Kick-off memo: strip-handling robot

Our dealers build cells for workshops that pick long strips from racks and set them into fixtures. They want one machine from us: a floor-standing six-axis industrial arm with a gripper for those strips. Plan for 400 a year.

**The arm**
- Payload 50 kg besides the gripper; reach 2,100 mm from the vertical axis to the wrist centre.
- A full turn at the base with no blind sector, and at least 250° at the elbow.
- At least 160°/s on the three main axes and 220°/s on the wrist axes.
- Return to a taught point within ±0.1 mm.
- No more than 800 kg complete, on a footprint of at most 900 mm square.
- IP65. Loss of power must not let the arm drop. Running into an end of travel at full speed must leave the main structure usable.

**The strips**
- 19.8 mm thick, 900 mm long, up to 200 mm high and 25 kg. They stand on edge, with the top 40 mm free and 12 mm of room on each side.
- Hold them with at least 2.5 times their weight. The cell offers compressed air and 0.7 bar of vacuum.
- When a strip is set down, the gripper must yield at least 8 mm upward, stay level and report it.

**What it must fit**
- Eight M16 floor anchors, at the corners and mid-sides of a 700 mm square.
- Tool flange to ISO 9409-1-80-6-M8.
- Our existing 400 V cabinet, whose two cables end in size 16B plugs.
- One 6 mm air line and eight signal cores for the cell builder, as far as the elbow.

**Service**
A dealer's fitter must be able to exchange the wrist on site, and renew the position memory's back-up supply without losing the zero positions.

We are machine builders with a milling shop. It has no gear grinder, and its boring head stops at 100 mm.

---

**What the load asks of the shoulder and elbow**

The steady case that I size for is the arm stretched level with the flange looking down. I allow 12 kg for the gripper, so 62 kg hangs at the wrist. At the elbow that is 62 × 9.81 × 1.08 = 657 N m. Forearm and wrist add about 370, which makes 1,030 N m. At the shoulder, with links of 870 and 1,080 mm, I estimate 2,720 N m.

One kilogram at the wrist costs 19 N m at the shoulder (9.81 × 1.95). So the castings from the elbow on are aluminium, and the heavy iron stays below.

**Where the links stand**

The shoulder axis lies 150 mm out from the vertical axis: 150 + 870 + 1,080 = 2,100 mm. The lower arm stands beside the turret and is cranked outward at the top, so that the elbow fits beside it with the forearm in the plane of the vertical axis.

A rod parallel to the lower arm could drive the forearm from the turret. It would take the 9.5 kg elbow motor off the arm, worth 74 N m at the shoulder. But such a linkage locks within half a turn, and the elbow needs 250°. The motor goes into the elbow, which then turns 290°.

A balancer at the shoulder would ease its motor, but would take up room behind the turret. The 5 kW motor has to do without one, with 4% in hand.

**Six drives**

All are servo motors with a spring-applied brake and an absolute encoder, on cycloidal reducers. At 85% efficiency, or at the reducer's rating if that is lower:

- J1: 4.5 kW, 116 to 1, 1,960 N m.
- J2: 5 kW, 140 to 1, 2,840 N m against 2,720.
- J3: 3 kW, 143 to 1, 1,160 N m against 1,030.
- J4: 1 kW, 91 to 1, 245 N m.
- J5: 1 kW, 81 to 1, 220 N m.
- J6: 1 kW, 63 to 1, 170 N m.

The gripper takes about 28 N m of J5's torque. The rest holds 50 kg with its centre about 0.2 m beyond the flange. J6 turns a strip of 25 × 0.9² / 12 = 1.7 kg m², which is light work for it.

The motors allow 4,500 rpm. J3 comes closest: 185°/s is 30.8 rpm, times 143.4 makes 4,420 rpm.

J1, J3 and J4 have a spur stage in front of a hollow reducer, which leaves the axis free for cables. The J1 mesh has 0.10 mm of backlash at a 100 mm radius. Divided by 34.86 and carried out to 2,100 mm, that is 0.06 mm at the wrist.

**A wrist that comes off whole**

The J5 and J6 motors could sit in the elbow and drive through nested shafts. That would save about 50 N m at J3, but fill the forearm with shafts and tie the wrist to the elbow. I put both motors across the wrist fork, with a toothed belt in each cheek. J6 goes on through a cross shaft and a bevel pair, so the controller must correct it when J5 moves.

Four M12 screws hold the fork to the forearm tube. Four plug pairs on a pillar come out of the tube with it.

Six M10 on a 70 mm circle carry J5: 6 × 27 kN × 0.12 × 35 mm = 680 N m. The motor's threefold peak would give 661, so the controller must keep to the reducer's 610.

**A full turn, and a stop at each end**

A fixed dog on the base would cost J1 the width of both strikers. With a 24 mm rib and a pin 30 mm thick at 190 mm radius, that is 16°. So the pin swings: the turret's rib lays it over against one of two bumpers. J1 then passes ±180°, with the stops about 1° beyond.

At full speed J1 brings about 3.4 kJ, J2 3.2 and J3 0.9. Rubber would throw the arm back. Mild steel cups fold up instead, and are changed after a crash. Those of J1 and J2 should take 160 kN over 22 mm, or 3.5 kJ.

At J2 that force acts at 180 mm, which is 29 kN m. Over 750 mm from the plate's far edge and three anchors, each anchor sees 13 kN from that torque alone, without the weight and the arm's thrust at the shoulder. The full pull and shear on each anchor, with that thrust, have to be worked out for the worst stops of J1 and J2 and given to the dealer, who must choose anchors for both with their maker's safety factor.

**Castings, sheet and gears**

At 400 a year, sand castings suit the closed, curved links. Patterns are affordable, and cores leave room for drives and cables. Base, turret and lower arm are ductile iron. Aluminium would make the lower arm lighter, but less than half as stiff at the same section. Its walls are 11 mm, with a 17 mm rim round the hand hole. Elbow, tube, fork and tilt body are A356, heat-treated to T6 at the foundry. Most outer walls have draft, with pads or bosses at the machined faces.

Flat covers are laser-cut. The gripper's bars, carrier and links are milled from 6061. The spur gears are hobbed and case-hardened, then go out for flank grinding.

Seats wider than 100 mm are milled, and their spigots have 0.1 mm of play. At J3, J4, J5 and the wrist joint a diamond pin keeps the angle. It is relieved toward the axis, so that pin and spigot don't fight.

**Holding a strip by its edge**

Closing jaws would need their opening stroke in the 12 mm beside the strip. A grooved bar needs only its walls: 40 mm over a 20 mm groove leaves 10 mm a side. Four vacuum windows in the groove have 103 cm² together, and pull 724 N at 0.7 bar, 2.95 times the strip's 245 N. They needn't resist sideways tilt, since the strip stands about 30 mm deep between walls.

Each window has a valve that shuts if it leaks. With only one window in each half of the bar, a 900 mm strip's weight would then lie outside the window that still pulls, and the strip could tip out. Any three of the four pull 724 × 3/4 = 543 N, on both sides of the strip's middle. If an end window leaks, that pull lies 113 mm off the middle, and the strip bears on the bar 543 × 113 / (543 − 245) = 206 mm from it, well within its 450 mm.

The bar hangs on four equal links as a parallelogram, so it rises level. The rise is 31 mm of gap less a 20 mm stop block, or 11 mm. A vertical slide would avoid the 6 mm of travel along the bar that comes with it, but would have to guide a 940 mm bar without jamming. The robot must follow those 6 mm, or it drags the strip along the fixture. A polyurethane buffer catches the fall, and a proximity sensor reports the lift.

**Cables that wind up**

The harness runs through the hollow J1, J3 and J4, enters the lower arm on the J2 axis from outside, and is tied on both sides of these four joints. J1 has 2,180 mm of free length, or 83° per metre at half a turn. J4 is hardest: 360° over 1,045 mm is 345° per metre, so torsion-rated cable is needed. The user's air and signals end under the elbow, and the cell's own dress pack goes on from there.

**Building and servicing it**

The turret goes onto the base with its J1 reducer, then come the lower arm, J2 motor, J1 motor, elbow and tube. The harness follows, then the wrist, built on the bench. Covers, floor plate and gripper come last. Two back-up cells feed the encoders through separate diodes, so one can be changed while the other holds. Reamed holes across each axis take a zeroing gauge.

**Check against the brief**

- Reach: met, 2,100 mm. Payload: not shown until the parts are weighed, as estimated masses leave only 4% at J2, with the flange down and the load's centre under the wrist. With the wrist straight out and the load centred 0.2 m beyond the flange, the gripper adds 28 N m and the load 50 × 9.81 × 0.365 = 179, which makes 2,927 N m at J2 and 1,237 at J3. That is more than either may lift without pause, but a lift there lasts seconds, for which the reducers allow 7,800 and 2,900 N m. Holding is easier, as friction helps: it takes at most 2,927 / 140 = 20.9 N m of the J2 motor's 23.9, and 1,237 / 143.4 = 8.6 of the J3 motor's 9.55. A servo motor may give less than its rating at standstill, so the controller sets both brakes whenever the arm dwells there. They must hold as much anyway when the power fails, which is to be tested.
- Turn and elbow: met, 360° and 290°.
- Speed: met on J1 and the wrist, not yet shown on J2 and J3. The motors' 4,500 rpm allow 180, 180 and 185°/s, then 260, 260 and 360°/s. With the payload, 160°/s asks J2's motor for 22.9 N m at 3,730 rpm, but 5 kW at 23.9 N m means 2,000 rpm. The torque curves of J2 and J3 must cover this, or the motors change.
- Repeatability: to be tested. J1's mesh alone uses 0.06 mm.
- Mass: met on estimate, 717 kg. Footprint: met, 800 mm square.
- Anchors: places met, load still to be worked out. Flange: met, six M8 on 80 mm. Cabinet plugs: size met, 16B; inserts and pins still to be compared. User's air line and eight cores: met.
- IP65: missed as drawn. Base, battery lid, connector plate, cable housing, curved cover, elbow cap and dome have no gaskets, and need them before the test. Brake holding: to be tested.
- Ends of travel: to be tested on J1 to J3, by crushing sample cups. The lugs, dog, J1 pin and shoulder bearings must also be worked out for the 160 kN. Two are tight: J1 has 3.5 kJ for 3.4, and at J2 the arm meets the turret after 21 mm of folding, which leaves 3.4 kJ for 3.2. Missed on J4 and J5, which have no fixed stops and rely on the controller's limits. Both need fixed stops with a part that crushes, sized for their energy at full speed. These leave J4 less than one of its two turns, and must catch J5 short of its present limits, where the wrist clears the fork by only 2 mm. J6 has no stops either, but carries no cable inside, so turning on does its structure no harm.
- Strip: room met, with 10 mm walls that reach 30 mm down the free 40; holding force met, 2.95 times. Yield: met, 11 mm and level. Its report is to be tested, as the stop block covers only about two thirds of the sensor's face at the top of the stroke.
- Wrist exchange and back-up supply: met by layout; to be tried by a fitter.

Weak spots, still open:

- The groove has 0.1 mm of play a side and a 0.8 mm lead-in, and its rounded corners leave a sharp-cornered strip only about 0.5 mm each way lengthwise. The dealers must say whether racks present strips so exactly, with 20 mm free beyond each end for the bar; if not, the pocket must change.
- If one window leaks, the other three hold the strip with only 543 / 245 = 2.2 times its weight, short of the 2.5 asked for. Wider windows must make that up, unless the dealers need it only without a leak.
- The J2 input gear has no bearing of its own, so misaligned pilots load its mesh. Their play alone allows 0.1 mm, which the reducer's maker must confirm, or the fits get closer.
- The first turret and lower arm castings need X-rays at table and hubs.

The anchor load, the strength at the stops, the gaskets, the torque curves and the fixed stops on J4 and J5 hold up the release. The model below has neither those fixed stops nor those gaskets.

design.py (build123d, millimetres) builds the pieces and their assembly, and ends with product, the parts list, where each made piece names the folder of its shop programs. Its other words: bodies: what moves as one, the first standing still; joins: how the copies of a body hold; joints: a tree, each at 0 in the pose drawn; stops: copies that meet at the end of a range; loops: pins that close a linkage; couples: gears, screws, belts and cables; followers: pushed along until they touch; order: each copy with the way it comes from, and how far; show: about six seconds of the product at work; stands: false if it is held, hung or bolted down; mounted: what a wall, door or bench holds; pushed: stays until it is moved on; yearly: how many are made in a year; spec: the ratings, loads, sizes and flows of such a product; drives: what moves each axis; tools: tool points with their payload; unit: two parts of one bought reducer or screw; harnesses: wires and cables with their ends, holds and runs, cut to length; tolerances: datums, sizes and fits that matter, by piece. Part 1 of 5:

FILE: design.py
"""Six-axis industrial arm, 50 kg payload and 2,100 mm reach, on a floor plate, with a floating vacuum bar gripper."""
import functools
import math
from collections import namedtuple

from build123d import *


def polar(radius, angle, centre=(0, 0)):
    return (centre[0] + radius * math.cos(math.radians(angle)), centre[1] + radius * math.sin(math.radians(angle)))


def circle(pcd, count, first=0, centre=(0, 0), step=None):
    """A bolt circle."""
    return [polar(pcd / 2, first + k * (step or 360 / count), centre) for k in range(count)]


def grid(first, second):
    return [(a, b) for a in first for b in second]


def both_sides(half):
    return half + [(p[0], -p[1], *p[2:]) for p in half[::-1]]


# A set of screws: the way their heads look, the level that the heads bear on, their places across that axis, thread and length.
Screws = namedtuple("Screws", "side level spots m length head", defaults=["ISO4762"])
# A machined round feature: drill, ream, blind and pin (the same two, ending in the drill's point), tap, bore (H7), seat (a bore with a lead-in), pocket, sink (level is its floor), countersink or back face.
Cut = namedtuple("Cut", "kind side level spots d depth ring", defaults=[False])  # ring: a seat with a recess for an O-ring round its mouth
Gear = namedtuple("Gear", "module teeth width bore hub_d hub_l shift", defaults=[0])
Sleeve = namedtuple("Sleeve", "bore d length collar_d collar_t lead")  # lead: what the DIN 3760 lead-in takes off its diameter
Seal = namedtuple("Seal", "shaft d width")
Cup = namedtuple("Cup", "d length bore deep m stud")
Motor = namedtuple("Motor", "size flat flange_t body_l brake_d brake_l encoder_d encoder_l pilot_d pilot_h pcd m shaft_d shaft_l end_m sockets")  # sockets: beside the axis, behind the flange, out
# Reducer levels run from the output face into the unit.
Reducer = namedtuple("Reducer", "ratio out_d out_l case_d case_from case_to flange_d flange_from flange_to hub_d hub_bore hub_to")

# ---------------------------------------------------------------- standards
PITCH = {3: 0.5, 4: 0.7, 5: 0.8, 6: 1, 8: 1.25, 10: 1.5, 12: 1.75, 14: 1, 16: 2}  # ISO 261 coarse; M14 is fine
CLEAR = {3: 3.4, 4: 4.5, 5: 5.5, 6: 6.6, 8: 9, 10: 11, 12: 13.5, 16: 18}  # ISO 273
SINK = {3: 6.5, 4: 8, 5: 9.5, 6: 11, 8: 14.5, 10: 17.5, 12: 20, 16: 26}  # counterbores for ISO 4762
HEAD = {3: (5.5, 2.5), 4: (7, 3), 5: (8.5, 4), 6: (10, 5), 8: (13, 6), 10: (16, 8), 12: (18, 10), 16: (24, 14)}  # head, key
CONE_HEAD = 2.24  # ISO 10642 head, in thread diameters
WASHER = {8: (8.4, 16, 1.6), 10: (10.5, 20, 2), 12: (13, 24, 2.5)}  # ISO 7089, 300 HV
JOINT_DOWEL, DOWEL_LAND = (8, 16), 1.8  # a diamond pin, half in each piece: the spigot centres the joint, and the pin only clocks it
KEY = {12: (4, 4, 2.5, 1.8), 14: (5, 5, 3, 2.3), 19: (6, 6, 3.5, 2.8), 35: (10, 8, 5, 3.3)}  # DIN 6885: wide, high, in shaft, in hub
LEAD_IN = 0.8
PLAY = 0.03  # comes off every spigot and shaft that slips into a seat
WIDE_PLAY, BORING_HEAD = 0.1, 100  # comes off those too wide for the boring head, whose seats are milled
PRESS = 0.06  # goes on every pressed collar
P6 = 0.02  # goes on a diamond pin's ground shank, which is pressed into an H7 hole
K5 = 0.01  # goes on a ground journal; the outer rings slip into H7 seats
O_RING = (2.5, 2, 3.3)  # on a spigot: cord, groove depth and width
FACE_RING = (1.5, 1.15, 2)  # between two faces: cord, depth and width of its recess
GASKET_T, GASKET_SET = 3, 2
GASKET_STOP = (4.3, 8, GASKET_SET)  # rings in a gasket, which the cover is tightened on
PLUG_M, PLUG_L, PLUG_HEAD = 8, 8, (14, 4)  # grease plugs
PORT_M, PORT_L = 14, 16  # bulkhead fittings for the user's air and signals
ZERO_HOLE = (4, 6)  # reamed, a pair across each axis, which the mastering gauge's two pins enter
DRAFT, CAST_EDGE = 1.2, 3
BACKLASH = {1: 0.045, 1.5: 0.12, 2: 0.05}  # by module, off each gear's teeth; the 0.1 of the J1 mesh is 0.06 at the tool

# ---------------------------------------------------------------- axes
PLATE_T = 30
J2_AT = (150, 680)  # out from J1, above the base face
ARM_L = 870
FOREARM_L = 1080
FLANGE_L = 165
LEAN = 14.5
LIMITS = {1: (-180, 180), 2: (-105, 140), 3: (-135, 155), 4: (-360, 360), 5: (-145, 145), 6: (-360, 360)}  # from the arm stretched upright
OVERRUN = 1  # the stops of J1 to J3 lie so many degrees past those
J3_AT = polar(ARM_L, 90 + LEAN, J2_AT)
BASE = Pos(0, 0, PLATE_T)
ARM = BASE * Pos(J2_AT[0], 0, J2_AT[1]) * Rot(0, -LEAN, 0)
ELBOW = BASE * Pos(J3_AT[0], 0, J3_AT[1])
WRIST = ELBOW * Pos(FOREARM_L, 0, 0)
CENTRE = [(0, 0)]

# ---------------------------------------------------------------- drives
MOTOR_1 = Motor(176, 54, 18, 200, 160, 55, 94, 55, 114.3, 4, 200, 12, 35, 62, 12, (22, 228, 92))  # 4.5 kW
MOTOR_2 = Motor(200, 62, 20, 165, 180, 30, 94, 69, 114.3, 4, 200, 12, 35, 79, 12, (22, 140, 112))  # 5 kW
MOTOR_3 = Motor(100, 29, 10, 162, 96, 35, 70, 30, 80, 3, 115, 8, 19, 40, 6, (11, 212, 42))  # 3 kW
MOTOR_W = Motor(80, 24, 10, 84, 76, 28, 52, 30, 70, 3, 90, 6, 14, 30, 6, (10, 121, 32))  # 1 kW, J4 to J6
MOTOR_2_BOX = (100, 141, 147, 152, 215)  # connector box: from and to across the axis, height, from and to along it
MOTOR_2_LID = 9
REDUCER_1 = Reducer(34.86, 250, 72, 270, 12, 87, 334, 12, 77, 120, 76, 112)  # hollow cycloidal, 200C class
REDUCER_2 = Reducer(140, 240, 114, 276, 9, 122, 316, 70, 92, 40, 35, 121)  # cycloidal, 320E class; its case turns
# Its input gear is bolted to the motor's shaft, has no bearing of its own, and goes into mesh with the motor
INPUT_2_HUB, INPUT_2_LEAD, INPUT_2_AIR = (51, 52), 8, 1  # the hub's diameter and end; the length of the DIN 3760 cone up to the seal track; the air round it
INPUT_2_SCREW = Screws("+z", REDUCER_2.hub_to - 13, CENTRE, MOTOR_2.end_m, 90)
REDUCER_3 = Reducer(36.75, 170, 84, 208, 12, 93, 250, 66, 86, 76, 46, 95)  # hollow cycloidal, 120C class
REDUCER_4 = Reducer(36.57, 124, 50, 150, 17, 56, 186, 17, 53, 50, 27, 62)  # hollow cycloidal
ROLLERS_4 = (140, 10)  # its crossed-roller main bearing: pitch circle and roller; it allows 2,000 N m of tilt, and the level forearm asks 850 at rest
REDUCER_5 = Reducer(81, 92, 46, 108, 4, 52, 132, 42, 52, 22, 0, 48)  # cycloidal, 25N class
REDUCER_6 = Reducer(63, 92, 40, 108, 2, 45, 132, 30, 45, 16, 0, 116)  # cycloidal, 25N class; its spur stage lies in its nose
WHEEL_1, PINION_1 = Gear(2, 100, 22, 82, 0, 0), Gear(2, 30, 24, 35, 52, 34)
WHEEL_3, PINION_3 = Gear(1, 121, 16, 50, 0, 0, -0.5), Gear(1, 31, 18, 19, 29, 19, 0.5)
WHEEL_4, PINION_4 = Gear(1, 80, 12, 30, 0, 0), Gear(1, 32, 14, 14, 28, 16)
WHEEL_1_SCREWS = Screws("+z", 13, circle(102, 6), 8, 25)
WHEEL_3_SCREWS = Screws("+z", 10, circle(65, 6), 5, 20)
WHEEL_4_SCREWS = Screws("+z", 7, circle(42, 6), 4, 14)
# Each motor's shaft ends inside its pinion, so the end washer spans the bore under the whole preload of its screw
END_WASHER = {1: (CLEAR[12], 44, 12), 3: (CLEAR[6], 22, 8), 4: (6.4, 17, 3)}  # by axis: turned and countersunk; hardened DIN 6340 on J4
END_WASHER_STEP = (16, 2, 1)  # that of J3 is stepped to clear the reducer's case: boss, rim and the chamfer between them
END_SCREW = {n: Screws("+z", END_WASHER[n][2], CENTRE, *screw) for n, *screw in ((1, MOTOR_1.end_m, 40, "ISO10642"), (3, MOTOR_3.end_m, 20, "ISO10642"), (4, MOTOR_W.end_m, 16))}
SEAL_1, SEAL_2, SEAL_3, SEAL_4 = Seal(70, 90, 10), Seal(55, 72, 8), Seal(42, 55, 7), Seal(25, 35, 7)  # DIN 3760
MITRE_MODULE, MITRE_TEETH, MITRE_FACE, MITRE_MOUNT, MITRE_HUB, MITRE_BORE = 1.5, 25, 7.5, 34, 30, 12
BELT_PITCH, BELT_W, PULLEY_TEETH = 5, 15, 30  # HTD 5M
PULLEY_Y, PULLEY_L, PULLEY_HUB_L = 74, 28, 8
BELT_5, BELT_6 = 700, 900  # pitch lengths


def spigot(d):
    return d - (PLAY if d <= BORING_HEAD else WIDE_PLAY)


def centres(wheel, pinion):
    return wheel.module * (wheel.teeth + pinion.teeth) / 2


# ---------------------------------------------------------------- floor plate and base (z from the base face)
PLATE_W, PLATE_CORNER, PLATE_EDGE = 800, 3, 0.5
ANCHORS, ANCHOR_D = [p for p in grid((-350, 0, 350), (-350, 0, 350)) if any(p)], 18
BASE_H, BASE_ROOF, BASE_ROOM_R = 188, 152, 174
DRUM = [(0, 0), (197, 0), (196.7, 12), (195.7, 13), (192, 150, 3), (187, 152, 1), (186, BASE_H, 1), (0, BASE_H)]
FOOT_T = 20
FOOT_PLAN = [(160, -78), (240, -57, 4), (269, -28, 4), (269, 28, 4), (240, 57, 4), (160, 78)]
FRONT_RAMP = [(150, 0), (280, 0), (280, FOOT_T + 2), (236, FOOT_T + 2), (205, 29, 24), (191, 79), (150, 79)]
REAR_RAMP = [(150, 0), (280, 0), (280, FOOT_T + 2), (197, FOOT_T + 2, 8), (193, FOOT_T + 14), (150, FOOT_T + 14)]
FRONT_FEET, FOOT_SEAT_D = [polar(277, angle) for angle in (-45, 45)], 130  # one round seat for both bolts
BASE_BOLTS = Screws("+z", FOOT_T, grid((-150, 150), (-190, 190)) + grid((-190, 190), (-150, 150)), 16, 45)
BOX_H, BOX_ROOF, BOX_REAR = 186, 174, -325
BOX_PLAN = [(-60, 172), (-208, 128, 45), (-262, 194, 48), (-331, 194, 12)]  # one half
BOX_ROOM = [(-135, 116), (-218, 116, 30), (-269, 179, 30), (-313, 179, 8)]
BASE_ARCH = (110, 100)  # cable way through the drum's rear wall: wide, high
DATUM_PAD = (198, 50, 22)
J1_OUT = 178
J1_OUT_SCREWS = Screws("-z", BASE_ROOF + 2, circle(195, 9), 16, 50)
SLEEVE_1 = Sleeve(60, SEAL_1.shaft, 152, 86, 6, 4)
PANEL_SIZE, PANEL_Z, PANEL_T, PANEL_WINDOW = (230, 130), 90, 5, (190, 96)
PANEL_SCREWS = Screws("-x", BOX_REAR - PANEL_T, grid((-105, 0, 105), (PANEL_Z - 57, PANEL_Z + 57)), 5, 16)
SOCKET_Y, SOCKET_HOLE, SOCKET_FLANGE, SOCKET_FIXING = (-45, 45), (36, 86), (44, 113), grid((-16, 16), (-51.5, 51.5))  # size 16B bulkhead housings
LID_X, LID_SIZE, LID_H, LID_SEAT, LID_WALL = -283, (76, 280), 34, 184, 4
LID_SCREWS = Screws("+z", LID_SEAT + LID_H - 6, grid([LID_X], (-128, 128)), 5, 35)
LID_WAY_D, LID_WAY_Y = 48, 70
BOARD_SIZE, BOARD_T, BOARD_Y, BOARD_LIFT = (60, 110), 1.6, -45, 6
BOARD_HOLES, CELL_X, CELL_Y = grid((-25, 25), (-50, 50)), 10, 8  # the two AA holders' plus ends
BOARD_SCREWS = Screws("+z", LID_SEAT + BOARD_LIFT + BOARD_T, [(LID_X + x, BOARD_Y + y) for x, y in BOARD_HOLES], 3, 12)
TIE_BAR_D, TONGUE_D, TONGUE_L = 12, 10, 28  # cast bridges, each with a tongue that the harness is strapped to
BASE_BAR = Plane((-166, -30, 24), (*polar(1, -55), 0), (0, 0, 1))  # a bridge's middle, the way of its tongue, its own way; the harness lies on its +y side
TRAY_D, TRAY_T, TRAY_SEAT, TRAY_EAR = 346, 3, 4, 20  # closes the drum from below; the harness's loop round J1 glides on it
TRAY_SCREWS = Screws("-z", TRAY_SEAT - TRAY_T, circle(372, 4, 45), 4, 10, "ISO10642")
BATTERY_BAR = Plane((LID_X, LID_WAY_Y + 7, 152), (0, 0, -1), (-1, 0, 0))

# ---------------------------------------------------------------- turret
TABLE_Z, TABLE_R = 255, 229
TABLE = [(0, TABLE_Z), (TABLE_R - 1.5, TABLE_Z), (TABLE_R, 295), (TABLE_R - 1.5, 340, 10), (140, 346), (0, 352)]
TABLE_POCKET = [(174, TABLE_Z - 5), (218, TABLE_Z - 5), (214, 326, 8), (176, 326, 8)]
GEAR_ROOF = 318
CLAMP_HOLES, CLAMP_D = [polar(195, angle) for angle in (70, 105, 190)], 8  # hold the casting on the mill; they lead only into the open pocket under the table
BODY_Y = (-156, 55)
BODY_SIDE = [(-209, 325, 10), (181, 325), (181, 380, 22), (85, 487, 80), (-90, 487, 250), (-209, 458, 50)]
BODY_BAND = [(100, 325), (184, 325), (184, 381, 25), (100, 474.5)], 16  # rim along the cable housing's joint, and its width
TUNNEL_SIDE = [(-194, 358, 8), (166, 358, 8), (166, 375, 10), (78, 472, 66), (-88, 472, 235), (-194, 446, 35)]
BODY_BACK, MOTOR_BAY, TURRET_WALL = -52, 38, 12  # the bay that the J1 motor stands in
SHOULDER_R, SHOULDER_Y, SHOULDER_SLANT = 153, (-33, 74), 10  # its far face leans in above the axis
UPRIGHT_SIDE = [(15, 320), (214, 320), (214, 415, 110), (291, 626), (150, 700), (15, 615)]
UPRIGHT_ROOM = [(30, 358, 8), (199, 358, 8), (199, 418, 100), (240, 530, 8), (150, 512, 150), (30, 560, 8)]
RIDGE_R, RIDGE_SPAN, RIDGE_Y = 181, 31, -30
UPRIGHT_EDGE, TURRET_BLEND = 6, 5
RIDGE_FLAT_AT, RIDGE_FLAT_Y = (J2_AT[0] + 72, J2_AT[1] + 121), 16  # a flat that is milled in front of the ridge: its inner corner, and its end
LIFT_AT, LIFT_BOSS, LIFT_Y = (J2_AT[0] - 12, J2_AT[1] + RIDGE_R - 23.5), 44, 42
MOTOR_1_ANGLE, MOTOR_1_Z = 150, 352
MOTOR_1_AT = polar(centres(WHEEL_1, PINION_1), MOTOR_1_ANGLE)
MOTOR_1_SCREWS = Screws("+z", MOTOR_1_Z + MOTOR_1.flange_t, circle(MOTOR_1.pcd, 4, MOTOR_1_ANGLE + 45, MOTOR_1_AT), 12, 35)
J1_CASE_SCREWS = Screws("-z", TABLE_Z - 42, circle(306, 12, 15), 12, 60)
J2_OUT, MOTOR_2_Y, MOTOR_2_BAY = -28, 10, 134
J2_OUT_SCREWS = Screws("+y", MOTOR_2_Y - 17, circle(175, 12, 0, J2_AT), 16, 45)
MOTOR_2_SCREWS = Screws("+y", MOTOR_2_Y + MOTOR_2.flange_t, circle(MOTOR_2.pcd, 4, 45, J2_AT), 12, 40)
OUTLET_AT, OUTLET_D = (105, 415), 50  # the four conduits to the J1 and J2 motors
OUTLET_WAYS, OUTLET_BORE = grid((-10, 10), (-10, 10)), 14
CABLE_WINDOW = [(-135, 384, 14), (100, 384, 14), (100, 430, 14), (-135, 430, 14)]
TURRET_BAR = Plane((-18, -85, 420), (0, -1, 0), (0, 0, 1))

# ---------------------------------------------------------------- cable housing and its curved cover
HOUSING_SIDE = [(-205, 348, 32), (177, 348, 18), (177, 379, 22), (104, 461, 60), (-205, 461, 46)]
HOUSING_END = [(-203, 350, 32), (166, 350, 26), (166, 388, 26), (102, 459, 60), (-203, 459, 46)]
HOUSING_SEAM, COVER_SEAT, COVER_Y, HOUSING_WALL, HOUSING_FLANGE = -256, -284, -316, 6, 10
DUCT_R, DUCT_BEND, DUCT_SWEEP, DUCT_HOLE = 81, 376, 41.5, 110
DUCT_CENTRE = (J2_AT[0] - DUCT_BEND, J2_AT[1])
V_RING, DUCT_LIP = (120, 133, 8), 6  # V-ring L that closes the gap round the J2 axis: bore, outside, fitted width; the lip that it sits on
HOUSING_SCREWS = Screws("-y", BODY_Y[0] - 8, [(34, 372), (78, 372), (2, 442), (84, 442)], 6, 16)
HOUSING_TIES = Screws("+y", BODY_BACK - 2, [(-168, 385), (-168, 430)], 6, 110)
COVER_SCREWS = Screws("-y", COVER_SEAT - 12, [polar(DUCT_BEND + r, a, DUCT_CENTRE) for r, a in grid((-70, 70), (-4, -36))], 5, 20)
DUCT_BAR = Plane(Pos(DUCT_CENTRE[0], -275, DUCT_CENTRE[1]) * Rot(0, 30, 0) * Plane((DUCT_BEND, 0, 0), (0, 0, 1), (1, 0, 0)).location)

# ---------------------------------------------------------------- lower arm (z from J2 toward J3)
ARM_TOP = (0, ARM_L)
ARM_HUB_R, ARM_HEAD_R, ARM_PARTING, ARM_WALL = 170, 143, -198, 11
ARM_FLANKS, ARM_WAIST = ((19, 14), (23, 11)), 850  # front and rear flanks' angles below and above the waist, its radius
ARM_OUTER = [(-200, -251), (110, -251, 500), (335, -222, 520), (665, -292, 300), (1100, -292)]  # z, y
ARM_INNER = [(-200, -96), (185, -96, 150), (355, -80, 330), (660, -184, 300), (1100, -184)]
ARM_EDGE = (26, 10)
ARM_RIM, CAP_SEAT, CAP_R, CAP_T, CAP_HOLE = -134, -294, 125, 3, 208
CAP_SCREWS = Screws("-y", CAP_SEAT - CAP_T, circle(230, 3, 42 - LEAN, ARM_TOP), 4, 10, "ISO10642")
ARM_PADS = [(261, -240), (655, -294)]
ARM_GREASE_WALL, ARM_WEB, ARM_PILOT = (-153, -165), (-214, -233), (194, -207)  # the last: the collar that guides the J3 reducer in
J2_CASE_SCREWS = Screws("+y", J2_OUT - REDUCER_2.flange_from, circle(296, 16, 11.25), 10, 40)
J3_OUT = -217
J3_OUT_SCREWS = Screws("-y", ARM_WEB[1] + 2, circle(130, 9, 0, ARM_TOP), 12, 35)
ARM_JACKS = circle(86, 3, 90, ARM_TOP)  # threads to push the reducer off its seat
SLEEVE_3 = Sleeve(35, SEAL_3.shaft, 126, 53, 6, 3.4)
ARM_BARS = [Plane((0, y, z), (0, -1, 4), (1, 0, 0)) for y, z in ((-165, 460), (-183, 532))]
ARM_SLOPE = (ARM_INNER[2][1] - ARM_INNER[3][1]) / (ARM_INNER[3][0] - ARM_INNER[2][0])
HATCH_Z, HATCH_SIZE, HATCH_WAY, HATCH_CORNER = 515, (104, 160), (72, 128), 35  # the hand hole over both ties, in the inner face
HATCH_RIM, HATCH_WALL, HATCH_RUN_OUT = 16, 17, 4  # a rim inside the wall carries the torsion round that hole, and tapers back at 1 in 4
HATCH = Plane((0, ARM_INNER[2][1] - (HATCH_Z - ARM_INNER[2][0]) * ARM_SLOPE, HATCH_Z), (1, 0, 0), (0, 1, ARM_SLOPE))
HATCH_SCREWS = Screws("+z", GASKET_SET + CAP_T, grid((-44, 44), (-66, 0, 66)), 4, 14, "ISO10642")

# ---------------------------------------------------------------- elbow (from J3, x along the forearm)
BARREL_R, BARREL_FACE, BARREL_END, ELBOW_WALL = 145, -131, -60, 9
DOME_TURN, DOME_AT, DOME_R, DOME_H, DOME_WALL = 20, (-2, 68), 150, 118, 6
DOME_PLANE = Plane((*DOME_AT, 0), (*polar(1, DOME_TURN), 0), (*polar(1, 90 + DOME_TURN), 0))
DOME_SIDE = [(0, 0), (DOME_R, 0), (DOME_R - 2, 62, 120), (DOME_R - 16, DOME_H, 40), (0, DOME_H + 8)]
DOME_SCREWS = Screws("+z", 8, circle(286, 12, 0), 5, 16)
DOME_FLANGE, DOME_MOUTH = 10, 136
LUGS, LUG_R, LUG_Y, LUG_PCD, LUG_SPLIT = (40, 140, 216, 324), 182, (-126, -82), 332, 7.3
TOP_PADS, TOP_PAD = (-90, -11), (138, 24, 151)
STOP_BLOCK = [(149, -160), (190, -160), (190, -135), (179, -95), (149, -95)]
STOP_BLOCK_H = 56
STOP_BLOCK_SIDE = both_sides([(-165, STOP_BLOCK_H / 2), (-132, STOP_BLOCK_H / 2, 12), (-104, 40, 12), (-90, 40)])
NECK_BLEND = [(0, 66), (127, 66), (105, 104, 90)]
NECK_R, NECK_END, RING_D, LOBE_R = 105, 187, 190, 66
RING_SEAT, RING_COLLAR, RING_SEAL = 183, 198, (2, 1.5, 2.5)  # the gear ring's register in the neck; cord, depth and width of its O-ring's groove
J3_CASE_SCREWS = Screws("-y", J3_OUT + REDUCER_3.flange_from, circle(230, 12, 15), 10, 40)
BULKHEAD_Y, BULKHEAD_T, MOTOR_3_Y, MOTOR_4_X = -100, 14, -80, 165
MOTOR_3_AT, MOTOR_4_AT = (-centres(WHEEL_3, PINION_3), 0), (centres(WHEEL_4, PINION_4), 0)
MOTOR_3_SCREWS = Screws("+y", MOTOR_3_Y + MOTOR_3.flange_t, circle(MOTOR_3.pcd, 4, 45, MOTOR_3_AT), MOTOR_3.m, 20)
MOTOR_4_SCREWS = Screws("-x", MOTOR_4_X - MOTOR_W.flange_t, circle(MOTOR_W.pcd, 4, 45, MOTOR_4_AT), MOTOR_W.m, 20)
J4_OUT = 260
J4_CASE_SCREWS = Screws("+x", J4_OUT - REDUCER_4.flange_from - 7, circle(168, 12, 31.5, step=27), 6, 65)
SLEEVE_4 = Sleeve(21, SEAL_4.shaft, 90, 60, 8, 2.5)
PILLAR_AT, PILLAR = (0, -36), (8, 13, 150, 10)  # the harness is tied far up the J3 axis, to a spacing bolt: thread, across flats, length, stud
NECK_POST, NECK_POST_END = (-24, 0), 80

# ---------------------------------------------------------------- forearm tube
TUBE_D, TUBE_WALL, TUBE_FROM, TUBE_TO = 146, 9, 246, 615
TUBE_COLLAR, TUBE_RIM, TUBE_REAR_WALL, TUBE_MOUTH, TUBE_SPIGOT = (184, 263), (189, 254), 275, 108, 120
TUBE_WAY, TUBE_FLANGE_T = 53, 22
TUBE_FLARE = [(TUBE_D / 2, 546, 20), (104, 594)]  # the cone that runs out into the square flange
TUBE_NOTCHES, TUBE_NOTCH_D = circle(228, 4, 45), 86  # for the heads of the wrist screws
TUBE_TAB = (256, 294, 97, 50)  # zero mark: from, to, out, high
J4_OUT_SCREWS = Screws("+x", TUBE_REAR_WALL + WASHER[8][2], circle(90, 12, 15), 8, 30)

# ---------------------------------------------------------------- wrist (from the wrist centre)
FORK_R, FORK_SPAN, FORK_Y, FORK_WALL, FORK_GAP = 80, 380, 92, 8, 69
FORK_SEAT = TUBE_TO - FOREARM_L
FORK_REAR, FORK_BOX_Y = FORK_SEAT - 5, 75
FORK_SECTION = [(way * y, way * z, *r) for way in (1, -1) for y, z, *r in ((FORK_BOX_Y - 1, -FORK_R, 22), (FORK_BOX_Y + 1, 0), (FORK_BOX_Y - 1, FORK_R, 22))]
GAP_END, SCOOP_R, SCOOP_ANGLE, SCOOP_EDGE = -75, 68, 35, 8  # room for the flange at the ends of the tilt
CHEEK_FLOOR, CHEEK_WEB = 75, 58
NEAR_BOSS, FAR_BOSS, BOSS_EDGE = (54, -46), (72, 57), 1
WRIST_SCREWS = Screws("-x", FORK_REAR - TUBE_FLANGE_T - WASHER[12][2], grid((-61, 61), (-63, 63)), 12, 50)  # from outside, so that the wrist comes off as one unit
MOTOR_W_Y = 70
MOTOR_5_X, MOTOR_6_X = [-(length - PULLEY_TEETH * BELT_PITCH) / 2 for length in (BELT_5, BELT_6)]
MOTOR_WINDOW = (190, 88)
MOTOR_PLATE_D, MOTOR_PLATE_W, MOTOR_PLATE_T, BELT_TAKE_UP = 120, 94, 6, 2
MOTOR_PLATE_SCREWS = Screws("+z", MOTOR_PLATE_T, grid((-14, 14), (-51, 51)), 5, 16)
MOTOR_W_SCREWS = Screws("-z", -MOTOR_W.flange_t, circle(MOTOR_W.pcd, 4, 45), MOTOR_W.m, 16)
OVAL_Y, OVAL_WALL = 108, 4
OVAL_SCREWS = Screws("+z", OVAL_Y - FORK_Y - GASKET_SET, grid((-325, -190, -62), (-64, 64)) + [(-445, 0)], 4, 25, "ISO10642")
FORK_BARS = [Plane((-428, -10, 42), (-1, 0, 0), (0, 0, -1)), Plane((-335, -14, 52), (-1, 0, 0), (0, 1, 0))]
FORK_BOSS_AT, FORK_BOSS = (-10, 20), (16, -454)  # on the first bridge, for the pillar that carries the wrist's plugs: diameter and face
J5_OUT, J5_OUT_PCD = 26, 70
J5_DOWEL = polar(J5_OUT_PCD / 2, -2)
J5_CASE_SCREWS = Screws("+y", J5_OUT + REDUCER_5.flange_to - 4.5, circle(120, 16, 11.25), 5, 16)
J5_OUT_SCREWS = Screws("+y", J5_OUT + REDUCER_5.out_l - 11, circle(J5_OUT_PCD, 6, -25, step=46), 10, 55)  # at 27 kN each and a friction of 0.12 they carry 680 N m
TILT_NEAR = -44
TILT_BARREL = [(0, TILT_NEAR), (50, TILT_NEAR), (50, -1, 4), (61, 3, 2), (61, 29, 3), (72, 33, 2), (72, 56), (0, 56)]
J6_OUT = -150
TILT_FOOT = J6_OUT + REDUCER_6.flange_to
TILT_NECK = [(0, TILT_FOOT), (66, TILT_FOOT), (66, -87, 6), (55, -85), (53, -80), (43.5, -78, 3), (43.5, 0), (0, 0)]
TILT_BORE, TILT_SHAFT_WAY, J6_PILOT = 42, 44, (84, 16)
BEARING_61913, BEARING_6002 = (65, 90, 13), (15, 32, 9)
SHAFT_SPACER, END_FLOAT = (15.2, 19, 15), 0.1  # between the cross shaft's inner rings
TILT_SEAL, TILT_SEAL_LEAD = Seal(70, BEARING_61913[1], 7), (1, 2.5)  # closes the near cheek in front of its bearing, lip outward; the cone up to its track: deep, long
TRUNNION_FLANGE, TRUNNION_JOURNAL, TRUNNION_RECESS, TRUNNION_L, TRUNNION_SPIGOT = (TILT_SEAL.shaft, 10), 30, 40, 28, 8  # the flange is that track, hardened and ground; the recess clears the pulley
TRUNNION_PCD = 52
TRUNNION_SCREWS = Screws("-y", TILT_NEAR - TRUNNION_JOURNAL, circle(TRUNNION_PCD, 6, 0), 4, 40)  # through the journal, so that the trunnion comes out with its bearing
J6_CASE_SCREWS = Screws("-z", J6_OUT + REDUCER_6.flange_from + 5.5, circle(120, 12, 15), 5, 20)
J6_OUT_SCREWS = Screws("-z", J6_OUT - 6.5, circle(68, 5, 60, step=60), 8, 20)
FLANGE_D, FLANGE_PILOT, FLANGE_PCD, FLANGE_DOWEL, FLANGE_SPIGOT = 100, 50, 80, 8, 30  # ISO 9409-1-80-6-M8

# ---------------------------------------------------------------- end stops
# A bumper is a mild steel cup that folds up at a near constant force, and is changed after a crash.
# Stretched, with 50 kg, at full speed and with its rotor, J1 brings 3.4 kJ; with their fall, J2 brings 3.2 and J3 0.9.
BUMPER = Cup(35, 41, 25, 36, 10, 12)  # J1 and J2: about 160 kN over 22 mm
BUMPER_3 = Cup(25, 34, 20, 30, 8, 12)  # about 50 kN over 20 mm
# A rib under the table lays a pin over until it meets one of two bumpers, so that J1 passes half a turn each way
STOP_PIN, STOP_PIN_ENDS, STOP_NOSE = (35, 30), (-12, 146), (22, 125)  # the nose: its width, and where it begins
STOP_PIVOT, STOP_DOWEL, STOP_SWING, STOP_LEVER, STOP_RIB = (-190, 0, 126), (12, 60), 13.5, 107, 24  # the lever: from the pivot to the bumpers
STOP_BOSS, STOP_BOSS_TOP, STOP_SLOT_L, STOP_SLOT_FLOOR = (64, 240), 238, 110, 108
STOP_BEAM = [(-STOP_BOSS[1] / 2, BOX_H), (-STOP_BOSS[1] / 2, 158), (-64, BASE_ARCH[1], 20), (64, BASE_ARCH[1], 20), (STOP_BOSS[1] / 2, 158), (STOP_BOSS[1] / 2, BOX_H)]  # under the roof
STOP_LUGS = both_sides([(-163, 64), (-138, STOP_BOSS[1] / 2, 8), (-198, STOP_BOSS[1] / 2, 8), (-222, 96, 8)])  # their plan, on the roof
# A dog on the turret and the block on the elbow each meet a pair of bumpers, back to back on a lug of the lower arm
DOG_ANGLES, DOG_R, DOG_W, DOG_Y = (160, 212), 180, 42, -90
Stop = namedtuple("Stop", "cup centre radius y half ends")  # half: of the striker's width; ends: the striker's angle, and the side that the bumper is on
STOP_2 = Stop(BUMPER, (0, 0), DOG_R, DOG_Y + BUMPER.d / 2, -1.5, [(face - limit + way * OVERRUN, way) for way, face, limit in zip((1, -1), DOG_ANGLES[::-1], LIMITS[2])])
STOP_3 = Stop(BUMPER_3, ARM_TOP, 174, -148, STOP_BLOCK_H / 2, [(limit + way * OVERRUN, way) for way, limit in zip((-1, 1), LIMITS[3])])
LUG_RIM, LUG_ROOT, LUG_BACK = 2, 52, 24  # a lug reaches so far past its bumpers, so far in from their axes, and so far straight back

# ---------------------------------------------------------------- gripper (from the wrist centre, the bar along y)
ADAPTER_D, ADAPTER_TOP, ADAPTER_SKIRT = 132, -121.5, -162
BRACKET_TOP, BRACKET_T, BRACKET_Y, TOOL_W = -171, 20, (-106, 197), 50
TOOL_SCREWS = Screws("-z", BRACKET_TOP - 11, circle(FLANGE_PCD, 6, 30), 8, 30)
DOWEL_AT = polar(FLANGE_PCD / 2, 0)
CARRIER_TOP, CARRIER_T, CARRIER_L = -222, 22, 630
LINK_L, LINK_W, LINK_T, LINK_END, LINK_X, LINK_SLOT, LINK_SLIT, PINCH_AT = 100, 28, 18, 23, 26.2, (56, 13), 1.6, 14.5
UPPER_PINS = [(y, BRACKET_TOP - BRACKET_T / 2) for y in (-92, 183)]
LINK_ANGLE = math.degrees(math.asin((BRACKET_TOP - BRACKET_T / 2 - CARRIER_TOP + CARRIER_T / 2) / LINK_L))
LOWER_PINS = [polar(LINK_L, 180 + LINK_ANGLE, p) for p in UPPER_PINS]
PIN_D, PIN_PLAY, PIN_THREAD, PIN_END = 12, 0.05, 10, 10
BUSH = (14, 20, 12, 1)  # flanged bush: outside, flange, length, flange thickness
BAR_L, BAR_W, BAR_H, BAR_GROOVE = 470, 40, 70, (20, 8)
BAR_TOP = CARRIER_TOP - CARRIER_T
BAR_POCKET, BAR_POCKET_R = (455, 32), 5.5  # the groove is sunk deeper behind its ends, so that walls on all four sides take the strip's tilt and slide: length and depth
BAR_CROSS_HOLES = grid((10, 122, 235, 347, 460), [-46]) + grid((347, 460), [-10])
PAD_SIZE, PAD_WINDOW, PAD_BRIDGE, PAD_T = (19.5, 450), (12, 216), 8, 3  # sponge seal on the floor of each half's pocket, with a bridge between its two windows
INLET_Y, VALVE_Y, CHANNEL = 266, 40, (6, 3)  # the vacuum runs from the nipple along a channel in the bar's top to the valves
VALVES = [(0, VALVE_Y), (0, 250)]  # one in each window of a half, both under that channel
INLET_LINE = [(-7, VALVE_Y - 7, 7), (7, VALVE_Y - 7, 7), (7, INLET_Y - 20, 10), (17.5, INLET_Y - 8, 10), (17.5, INLET_Y + 8, 7), (-7, INLET_Y + 8, 7)]  # the O-ring round that channel
CROSSOVER_Z, CROSSOVER_RING = -17, (8, 3)  # its way on to the other half's valves
VALVE_M, VALVE_L, VALVE_COLLAR, VALVE_BORE = 8, 9, (10.5, 2), 3  # a flow check valve for each window shuts if that window leaks
BAR_SCREWS = Screws("+z", CARRIER_TOP - 5.5, grid((-14.5, 14.5), (-305, -153, -30, 30, 153, 305)), 5, 30)
END_POCKET, END_HOLES = (18, 68, 3), (274, 303)
BUFFER_Y, BUFFER_D, BUFFER_H, BUFFER_CAP_T, ROD_D, ROD_SLOT = 136, 40, 31, 5, 12, 12
BLOCK_AT, BLOCK_SIZE = (-7, -107), (25, 25, 20)
BLOCK_SCREW = Screws("+z", BLOCK_SIZE[2] - 5.5, CENTRE, 5, 25)
BUFFER_SCREW = Screws("+z", BUFFER_CAP_T, CENTRE, 6, 16, "ISO10642")
PINCH_SCREWS = Screws("+y", LINK_W / 2, [(-PINCH_AT, LINK_T / 2), (LINK_L + PINCH_AT, LINK_T / 2)], 6, 25)
SENSOR_AT = (LINK_L + LINK_SLOT[0] - LINK_SLOT[1]) / 2  # at the upper end of the rear link's slot
NIPPLE_AT = (-13.5, -INLET_Y)

# ================================================================ modelling aids
UP = (Align.CENTER, Align.CENTER, Align.MIN)
DOWN = (Align.CENTER, Align.CENTER, Align.MAX)
CUT, KEEP = Mode.SUBTRACT, Mode.INTERSECT


def point(side, level, spot=(0, 0)):
    """The point at that level along the side's axis; spot holds its other two coordinates."""
    place = list(spot)
    place.insert("xyz".index(side[1]), level)
    return Vector(*place)


def facing(side, level=0, spot=(0, 0)):
    """The plane through that point that looks toward side."""
    return Plane(point(side, level, spot), (0, 1, 0) if side[1] == "x" else (1, 0, 0), point(side, int(side[0] + "1")))


def outline(points, plane=Plane.XY):
    """A face through the points; a third number rounds that corner."""
    corners, edges = [], []
    for before, here, after in zip(points[-1:] + points[:-1], points, points[1:] + points[:1]):
        p = Vector(*here[:2])
        if len(here) == 2:
            corners.append([p])
            continue
        a, b = (Vector(*before[:2]) - p).normalized(), (Vector(*after[:2]) - p).normalized()
        half = math.acos(a.dot(b)) / 2
        run = here[2] / math.tan(half)
        corners.append([p + a * run, p + (a + b).normalized() * (here[2] / math.sin(half) - here[2]), p + b * run])
    for corner, following in zip(corners, corners[1:] + corners[:1]):
        if len(corner) == 3:
            edges.append(Edge.make_three_point_arc(*corner))
        if (corner[-1] - following[0]).length > 1e-6:
            edges.append(Edge.make_line(corner[-1], following[0]))
    face = Face(Wire(edges))
    return plane * (face if face.normal_at().Z > 0 else -face)


def oblong(size, radius, centre=(0, 0)):
    return [(centre[0] + a * size[0] / 2, centre[1] + b * size[1] / 2, radius) for a, b in ((-1, -1), (1, -1), (1, 1), (-1, 1))]


def turn(profile, plane=Plane.XY, mode=Mode.ADD):
    """Revolves (radius, level) points about the plane's normal."""
    revolve(outline(profile, Plane(plane.origin, plane.x_dir, -plane.y_dir)), Axis(plane.origin, plane.z_dir), mode=mode)


def rod(d, start, end, plane=Plane.XY, mode=Mode.ADD):
    with Locations(plane.offset(min(start, end))):
        Cylinder(d / 2, abs(end - start), align=UP, mode=mode)


def drafted(face, *lengths, taper=DRAFT, mode=Mode.ADD):
    """Extrudes a face on the parting plane, with draft, along and against its normal."""
    for length in lengths:
        extrude(face if length > 0 else -face, abs(length), taper=taper, mode=mode)


def tie_bridge(plane, reach, back=None):
    """Leaves a bridge and its tongue standing in the room that is being built."""
    rod(TIE_BAR_D, -(back or reach), reach, Plane(plane.origin, -plane.x_dir, plane.z_dir), CUT)
    rod(TONGUE_D, 0, TONGUE_L, Plane(plane.origin, plane.z_dir, plane.x_dir), CUT)


def cutter(cut):
    """The (radius, level) profile of a machined feature."""
    r, depth = cut.d / 2, cut.depth
    if cut.kind == "tap":
        core, floor = r - PITCH[cut.d] / 2, -depth - 2 * PITCH[cut.d]
        return [(0, 0), (r, 0), (r, -depth), (core, -depth), (core, floor), (0, floor)]
    if cut.ring:
        _, sunk, wide = FACE_RING
        return [(0, 0), (r + wide, 0), (r + wide, -sunk), (r + LEAD_IN, -sunk), (r, -sunk - LEAD_IN), (r, -depth), (0, -depth)]
    if cut.kind == "seat":
        return [(0, 0), (r + LEAD_IN, 0), (r, -LEAD_IN), (r, -depth), (0, -depth)]
    if cut.kind in ("blind", "pin"):
        return [(0, 0), (r, 0), (r, -depth), (0, -depth - 0.57 * r)]
    if cut.kind == "countersink":
        return [(0, 1), (r + 1, 1), (0, -r)]
    return [(0, 0), (r, 0), (r, depth), (0, depth)] if cut.kind in ("sink", "back") else [(0, 0), (r, 0), (r, -depth), (0, -depth)]


def machine(cuts, frame=Location()):
    """Takes the listed features off the piece that is being built."""
    for cut in cuts:
        tool = Solid.revolve(outline(cutter(cut), Plane.XZ), 360, Axis.Z)
        add([tool.moved(frame * facing(cut.side, cut.level, spot).location) for spot in cut.spots], mode=CUT)


def passes(screws, thickness, sunk=0):
    """Clearance holes for a set of screws, counterbored or spot-faced by sunk."""
    holes = [Cut("drill", screws.side, screws.level, screws.spots, CLEAR[screws.m], thickness)]
    if screws.head == "ISO10642":
        return holes + [Cut("countersink", screws.side, screws.level, screws.spots, CONE_HEAD * screws.m, 0)]
    return [Cut("sink", screws.side, screws.level, screws.spots, SINK[screws.m], sunk)] * bool(sunk) + holes


def takes(screws, level, depth=None):
    """Tapped holes from the face at level, over 1.5 pitches deeper than the screws reach."""
    depth = depth or math.ceil(screws.length - abs(screws.level - level) + 1.6 * PITCH[screws.m])
    return [Cut("tap", screws.side, level, screws.spots, screws.m, depth)]


def plug_hole(side, level, spots, depth, sunk=4):
    deep = depth > 2 * PLUG_L
    return [Cut("sink", side, level, spots, PLUG_HEAD[0] + 2, sunk), *[Cut("drill", side, level, spots, 6.8, depth)] * deep, Cut("tap", side, level, spots, PLUG_M, PLUG_L + 3 if deep else depth)]


def lifting_thread(side, level, spot, m):
    """For a swivel hoist ring"""
    return Cut("tap", side, level, [spot], m, 1.5 * m)


def zero_hole(side, level, spot):
    return Cut("pin", side, level, [spot], *ZERO_HOLE)


def dowel_hole(side, level, spot):
    return Cut("ream", side, level, [spot], JOINT_DOWEL[0], JOINT_DOWEL[1] / 2 + 2)


def stud_hole(cup):
    return Cut("tap", "+z", 0, CENTRE, cup.m, cup.stud + 3)


def swung(centre, angle):
    """Turned forward about an axis along y."""
    return Pos(centre[0], 0, centre[1]) * Rot(0, angle, 0)


# ================================================================ outer shapes of the castings
def base_foot(ramp):
    with BuildPart() as foot:
        drafted(outline(FOOT_PLAN), 80, taper=2)
        turn(ramp, Plane.XY.rotated((0, 0, 180)), KEEP)
    return foot.part


J1_SEATS = [Pos(*STOP_PIVOT) * Rot(0, 0, angle) * Rot(STOP_SWING, 0, 0) * facing("+y", -STOP_PIN[1] / 2 - BUMPER.length, (0, STOP_LEVER)).location for angle in (0, 180)]


def stop_lug(seat):
    with BuildPart() as lug:
        drafted(outline(STOP_LUGS, Plane.XY.offset(BOX_ROOF)), STOP_BOSS_TOP - BOX_ROOF)
        split(bisect_by=Plane(seat), keep=Keep.BOTTOM)
    return lug.part


@functools.cache
def base_skin():
    with BuildPart() as box:
        drafted(outline(both_sides(BOX_PLAN)), BOX_H)
        fillet([e for e in box.edges().group_by(Axis.Z)[-1] if e.center().X < BOX_PLAN[0][0] - 10], 7)
    with BuildPart() as base:
        turn(DRUM, Plane.XY.rotated((0, 0, 180)))
        add(box.part)
        for ramp, first in ((FRONT_RAMP, -45), (REAR_RAMP, 135)):
            add([Rot(0, 0, angle) * base_foot(ramp) for angle in (first, first + 90)])
        add([stop_lug(seat) for seat in J1_SEATS])
        drafted(outline(oblong((20, DATUM_PAD[1]), 2, (DATUM_PAD[0] - 10, 0))), DATUM_PAD[2])
    return base.part


def battery_lid_skin():
    with BuildPart() as lid:
        drafted(outline(oblong(LID_SIZE, 10)), LID_H, taper=2)
        fillet(lid.edges().group_by(Axis.Z)[-1], 4)
    return lid.part


def motor_bay(inset):
    """The corner of the turret that is left open for the J1 motor."""
    back, reach = BODY_BACK - inset, MOTOR_BAY - inset
    cos, sin = polar(1, MOTOR_1_ANGLE)
    return outline([(-300, back), ((reach - sin * back) / cos, back, 4 + inset), ((reach - sin * 150) / cos, 150), (-300, 150)], Plane.XY.offset(300))


def motor_1_pad():
    return outline(oblong((MOTOR_1.size - 2,) * 2, 24), Plane((*MOTOR_1_AT, 330), (*polar(1, MOTOR_1_ANGLE), 0), (0, 0, 1)))

def shoulder_ridge():
    """The ridge on the shoulder, which runs out into the lifting boss."""
    side = [polar(140, 90 - RIDGE_SPAN - 6, J2_AT), (*polar(RIDGE_R, 90 - RIDGE_SPAN, J2_AT), 8), (*polar(RIDGE_R + 5, 76, J2_AT), 120)]
    plan = [(130, RIDGE_Y), (130, 4), (LIFT_BOSS / 2 + 1, 4, 18), (LIFT_BOSS / 2, LIFT_Y + 6, 14)]
    with BuildPart() as ridge:
        drafted(outline(side + [(2 * J2_AT[0] - p[0], *p[1:]) for p in side[::-1]], Plane.XZ), -RIDGE_Y, -LIFT_Y - 10)
        extrude(outline([(LIFT_AT[0] + way * x, *rest) for way in (1, -1) for x, *rest in plan[::way]], Plane.XY.offset(J2_AT[1])), RIDGE_R + 10, mode=KEEP)
        fillet([e for e in ridge.edges().group_by(Axis.Y)[0] if e.center().Z > side[0][1] + 1], CAST_EDGE)
    return ridge.part


def dog_outline():
    """A sector of a ring round J2."""
    first, last = (90 - angle for angle in DOG_ANGLES)
    inner, outer = ([polar(r, first, J2_AT), (*polar(r / math.cos(math.radians(last - first) / 2), (first + last) / 2, J2_AT), r - 25), polar(r, last, J2_AT)] for r in (DOG_R - DOG_W / 2, DOG_R + DOG_W / 2))
    return outline(inner + outer[::-1], Plane.XZ)


@functools.cache
def turret_skin():
    near, far = SHOULDER_Y
    slope = math.tan(math.radians(DRAFT))
    with BuildPart() as upright:
        drafted(outline(UPRIGHT_SIDE, Plane.XZ), -near, -far)
        fillet([e for e in upright.edges().group_by(Axis.Y)[0] if UPRIGHT_SIDE[0][1] + 10 < e.center().Z < UPRIGHT_SIDE[-1][1]], UPRIGHT_EDGE)
    with BuildPart() as band:
        drafted(outline(BODY_BAND[0], Plane.XZ), -BODY_Y[0])
        split(bisect_by=facing("-y", BODY_Y[0] + BODY_BAND[1]))
        fillet([e for e in band.edges().group_by(Axis.Y)[-1] if e.center().X > BODY_BAND[0][0][0] + 10 and e.center().Z > BODY_BAND[0][0][1] + 10], 2)
    with BuildPart() as turret:
        drafted(outline(BODY_SIDE, Plane.XZ), -BODY_Y[0], -BODY_Y[1])
        extrude(motor_bay(0), 250, mode=CUT)
        turn(TABLE, Plane.XY.rotated((0, 0, 100)))
        add(upright.part)
        front = BODY_SIDE[1][0]
        roots = [e for e in turret.edges(Select.NEW) if e.center().Y < near + 1 or (e.center().X > front and e.center().Y < far - 1)]
        fillet(roots + [turret.edges().sort_by_distance((front, 2 * near, TABLE[3][1]))[0]], TURRET_BLEND)
        add(band.part)
        extrude(motor_1_pad(), MOTOR_1_Z - 330)
        drafted(dog_outline(), -DOG_Y)
        turn([(0, near), (SHOULDER_R + near * slope, near, UPRIGHT_EDGE), (SHOULDER_R, 0), (SHOULDER_R - far * slope, far), (0, far)], Plane(point("+y", 0, J2_AT), (0, 0, -1), (0, 1, 0)))
        add(shoulder_ridge())
        crown = polar(RIDGE_R + 10, 90 + SHOULDER_SLANT, (far, J2_AT[1]))
        extrude(outline([polar(20, SHOULDER_SLANT - 90, (far, J2_AT[1])), crown, (far + 20, crown[1])], Plane.YZ), 400, both=True, mode=CUT)
        turn([(0, MOTOR_2_Y), (MOTOR_2_BAY - 3, MOTOR_2_Y), (MOTOR_2_BAY - 3, MOTOR_2_Y + 3), (MOTOR_2_BAY, MOTOR_2_Y + 6), (MOTOR_2_BAY + 3, far + 1), (0, far + 1)], facing("+y", 0, J2_AT), CUT)
    return turret.part


def duct(radius, y):
    """The curved outline that leads from the turret up to the J2 axis."""
    with BuildSketch(facing("-y", y)) as band:
        with BuildLine(mode=Mode.PRIVATE):
            spine = CenterArc(DUCT_CENTRE, DUCT_BEND, -DUCT_SWEEP, DUCT_SWEEP)
        SlotArc(spine, 2 * radius)
    return band.sketch.face()


@functools.cache
def cable_housing_skin():
    with BuildPart() as housing:
        drafted(outline(HOUSING_END, facing("-y", HOUSING_SEAM)), HOUSING_SEAM - COVER_SEAT - 3)
        fillet(housing.edges().group_by(Axis.Y)[0], 22)
        drafted(outline(HOUSING_SIDE, facing("-y", HOUSING_SEAM)), HOUSING_SEAM - BODY_Y[0])
        drafted(duct(DUCT_R + 0.6, HOUSING_SEAM), HOUSING_SEAM - COVER_SEAT)
        drafted(outline(oblong((20, 60), 4, (J2_AT[0] + DUCT_R, J2_AT[1])), facing("-y", HOUSING_SEAM)), 24)  # J2 zero mark
        turn([(0, 0), (V_RING[0] / 2 + 0.2, 0), (V_RING[0] / 2, DUCT_LIP), (0, DUCT_LIP)], facing("+y", HOUSING_SEAM, J2_AT))
    return housing.part


@functools.cache
def curved_cover_skin(wall=0):
    with BuildPart() as cover:
        drafted(duct(DUCT_R - wall, COVER_SEAT), COVER_SEAT - COVER_Y - wall, taper=3)
        fillet(cover.edges().group_by(Axis.Y)[0], 28 - wall)
        if not wall:
            drafted(duct(DUCT_R + 1.5, COVER_SEAT), 4, taper=3)  # rim
    return cover.part


def arm_outline(hub, head, y):
    """The lower arm seen along its joints: two rounds, four straight flanks and a waist."""
    points = []
    for way, flanks in zip((1, -1), ARM_FLANKS):
        low, high = (math.radians(a) for a in flanks)
        z = (hub / math.cos(low) - head / math.cos(high) + ARM_L * math.tan(high)) / (math.tan(low) + math.tan(high))
        half = [(hub * (1 / math.cos(low) + math.tan(low)), -hub, hub), (hub / math.cos(low) - z * math.tan(low), z, ARM_WAIST), (head * (1 / math.cos(high) + math.tan(high)), ARM_L + head, head)]
        points += [(way * x, *rest) for x, *rest in half[::way]]
    return outline(points, facing("-y", y))


@functools.cache
def arm_beam(wall=0):
    """The cranked beam of the lower arm, or with a wall the room inside it."""
    hub, head = ARM_HUB_R - wall, ARM_HEAD_R - 3 - wall
    halves = []
    for side, reach, hub_in, head_in, edge, way in ((ARM_OUTER, -300, 30, 3, ARM_EDGE[0], 1), (ARM_INNER, -70, 3, 3, ARM_EDGE[1], -1)):
        with BuildPart() as half:
            loft([arm_outline(hub, head, ARM_PARTING), arm_outline(hub - hub_in, head - head_in, reach)], ruled=True)
            crank = [(y + way * wall, z, *r) for z, y, *r in side]
            extrude(outline(crank + [(reach - way * 20, side[-1][0]), (reach - way * 20, side[0][0])], Plane.YZ), 250, both=True, mode=CUT)
            rim = [e for e in half.edges() if all(abs(v.Y - ARM_PARTING) > 0.1 for v in e.vertices()) and not (e.geom_type == GeomType.LINE and abs(e.tangent_at().X) > 0.99)]
            if edge > wall:
                fillet(rim, edge - wall)
        halves.append(half.part)
    return halves[0].fuse(halves[1])


def lug_outline(stop):
    """The lug between a stop's two bumpers, at the parting."""
    grown, corners = (stop.y - ARM_PARTING) * math.tan(math.radians(DRAFT)), []
    for angle, way in stop.ends:
        rim = stop.cup.d / 2 + LUG_RIM + grown
        for back, out in ((-grown, -LUG_ROOT), (-grown, rim), (LUG_BACK, rim))[::way]:
            corners.append((swung(stop.centre, angle) * Pos(way * (stop.half + stop.cup.length + back), 0, stop.radius + out)).position)
    return outline([(p.X, p.Z) for p in corners], facing("-y", ARM_PARTING))


def bumper_seats(stop):
    return [swung(stop.centre, angle) * Plane((way * (stop.half + stop.cup.length), stop.y, stop.radius), (0, 0, 1), (*polar(1, 90 + way * (90 - DRAFT)), 0)).location for angle, way in stop.ends]


@functools.cache
def lower_arm_skin():
    with BuildPart() as arm:
        add(arm_beam())
        turn([(0, CAP_SEAT), (CAP_R, CAP_SEAT), (ARM_HEAD_R - 2, CAP_SEAT + 14, 26), (ARM_HEAD_R + 1, ARM_PARTING), (ARM_HEAD_R - 0.5, ARM_RIM), (0, ARM_RIM)], Plane(point("+y", 0, ARM_TOP), (0, 0, -1), (0, 1, 0)))
        for z, y in ARM_PADS:  # pads for the user's brackets
            for sunk, wider in ((16, 1), (0, 0)):
                with BuildSketch(facing("-y", y + sunk, (0, z))):
                    Ellipse(34 + wider, 13 + wider)
            loft(ruled=True)
        drafted(outline(oblong((46, 22), 3, (0, ARM_L + 129)), facing("-y", CAP_SEAT + 32)), 31)  # lifting pad
        drafted(outline(oblong((24, 12), 2, (0, ARM_L + ARM_HEAD_R - 3)), facing("-y", ARM_PARTING)), -40, 3)  # J3 zero mark
        drafted(swung((0, 0), LEAN) * outline(oblong((12, 16), 3, (DUCT_R + 3, 20)), facing("-y", ARM_OUTER[0][1] + 1)), 3.5)  # J2 zero mark
        for stop in (STOP_2, STOP_3):
            drafted(lug_outline(stop), ARM_PARTING - stop.y - stop.cup.d / 2 - LUG_RIM)
    return arm.part


def rim_lug(angle):
    """A lug on the J3 rim, drilled for a movable stop."""
    return [polar(BARREL_R - 8, angle - 19), (*polar(LUG_R - 3, angle - 12), 10), (*polar(LUG_R + 3, angle), 100), (*polar(LUG_R - 3, angle + 12), 10), polar(BARREL_R - 8, angle + 19)]


@functools.cache
def elbow_skin():
    with BuildPart() as block:
        extrude(outline(STOP_BLOCK), STOP_BLOCK_H, both=True)
        extrude(outline(STOP_BLOCK_SIDE, facing("+x")), 200, mode=KEEP)
        fillet(block.edges().filter_by_position(Axis.X, STOP_BLOCK[0][0] + 1, 200).filter_by(lambda edge: abs(edge.center().Z) > 1 and abs(edge.tangent_at().X) < 0.99), CAST_EDGE)
    with BuildPart() as pad:
        drafted(outline(oblong(TOP_PAD[:2], 11), Plane.XY.offset(TOP_PAD[2] - 35)), 35, taper=3)
        fillet(pad.edges().group_by(Axis.Z)[-1], CAST_EDGE)
    with BuildPart() as elbow:
        with BuildSketch(Plane((0, BARREL_END, 0), (-1, 0, 0), (0, 1, 0))):
            Circle(BARREL_R)
        with BuildSketch(Plane(DOME_PLANE.origin, -DOME_PLANE.x_dir, DOME_PLANE.z_dir)):
            Circle(DOME_R)
        loft(ruled=True)
        rod(2 * BARREL_R, BARREL_FACE, BARREL_END, Plane((0, 0, 0), (-1, 0, 0), (0, 1, 0)))
        turn([*NECK_BLEND, (NECK_R, NECK_END, 3), (0, NECK_END)], facing("+x"))
        rod(2 * DOME_R + 2, 0, DOME_H, DOME_PLANE, CUT)
        turn([(0, 105), (LOBE_R - 16, 105), (LOBE_R - 3, 141), (LOBE_R, NECK_END, 3), (0, NECK_END)], facing("+x", 0, MOTOR_4_AT))  # over the J4 motor
        for angle in LUGS:
            extrude(outline(rim_lug(angle), facing("-y", LUG_Y[1])), LUG_Y[1] - LUG_Y[0])
        with Locations([(0, y) for y in TOP_PADS]):
            add(pad.part)
        add(block.part)
        drafted(swung((0, 0), -LEAN) * outline(oblong((24, 20), 2, (0, BARREL_FACE + 13)), Plane.XY.offset(BARREL_R - 3)), 5)  # J3 zero mark
    return elbow.part


@functools.cache
def dome_skin():
    with BuildPart() as dome:
        turn(DOME_SIDE, Plane.XY.rotated((0, 0, 195)))
        with BuildSketch(Plane.XY.offset(DOME_H + 10)) as flutes:  # the ribs stand between the screws' flutes
            with PolarLocations(DOME_SCREWS.spots[0][0] + 10, len(DOME_SCREWS.spots)):
                SlotCenterToCenter(20, 16)
        for flute in flutes.sketch.faces():
            drafted(flute, DOME_FLANGE - DOME_H - 10, mode=CUT)
    return dome.part


@functools.cache
def forearm_tube_skin():
    (collar_d, collar_to), (rim_d, rim_to), (start, end, out, high) = TUBE_COLLAR, TUBE_RIM, TUBE_TAB
    with BuildPart() as flange:
        turn([(0, TUBE_FLARE[0][1] - 10), (TUBE_D / 2 - 1, TUBE_FLARE[0][1] - 10), *TUBE_FLARE, (TUBE_FLARE[1][0], TUBE_TO), (0, TUBE_TO)], facing("+x"))
        extrude(outline(FORK_SECTION, facing("+x", TUBE_TO)), -100, mode=KEEP)
        for spot in TUBE_NOTCHES:
            rod(TUBE_NOTCH_D, TUBE_FROM, FOREARM_L + FORK_REAR - TUBE_FLANGE_T - 2, facing("+x", 0, spot), CUT)
    with BuildPart() as tab:
        drafted(outline(oblong((end - start, high), 10, ((start + end) / 2, 0)), facing("-y", -60)), out - 60, taper=3)
        fillet(tab.edges().group_by(Axis.Y)[0], 4)
    with BuildPart() as tube:
        turn([(0, TUBE_FROM), (rim_d / 2, TUBE_FROM), (rim_d / 2, rim_to - 1), (collar_d / 2, rim_to), (collar_d / 2, collar_to - 1.5, 2), (TUBE_D / 2, collar_to, 3), (TUBE_D / 2, TUBE_TO), (0, TUBE_TO)], facing("+x"))
        add([flange.part, tab.part])
    return tube.part


def oval(radius, plane):
    return outline(oblong((FORK_SPAN + 2 * radius, 2 * radius), radius, (-FORK_SPAN / 2, 0)), plane)
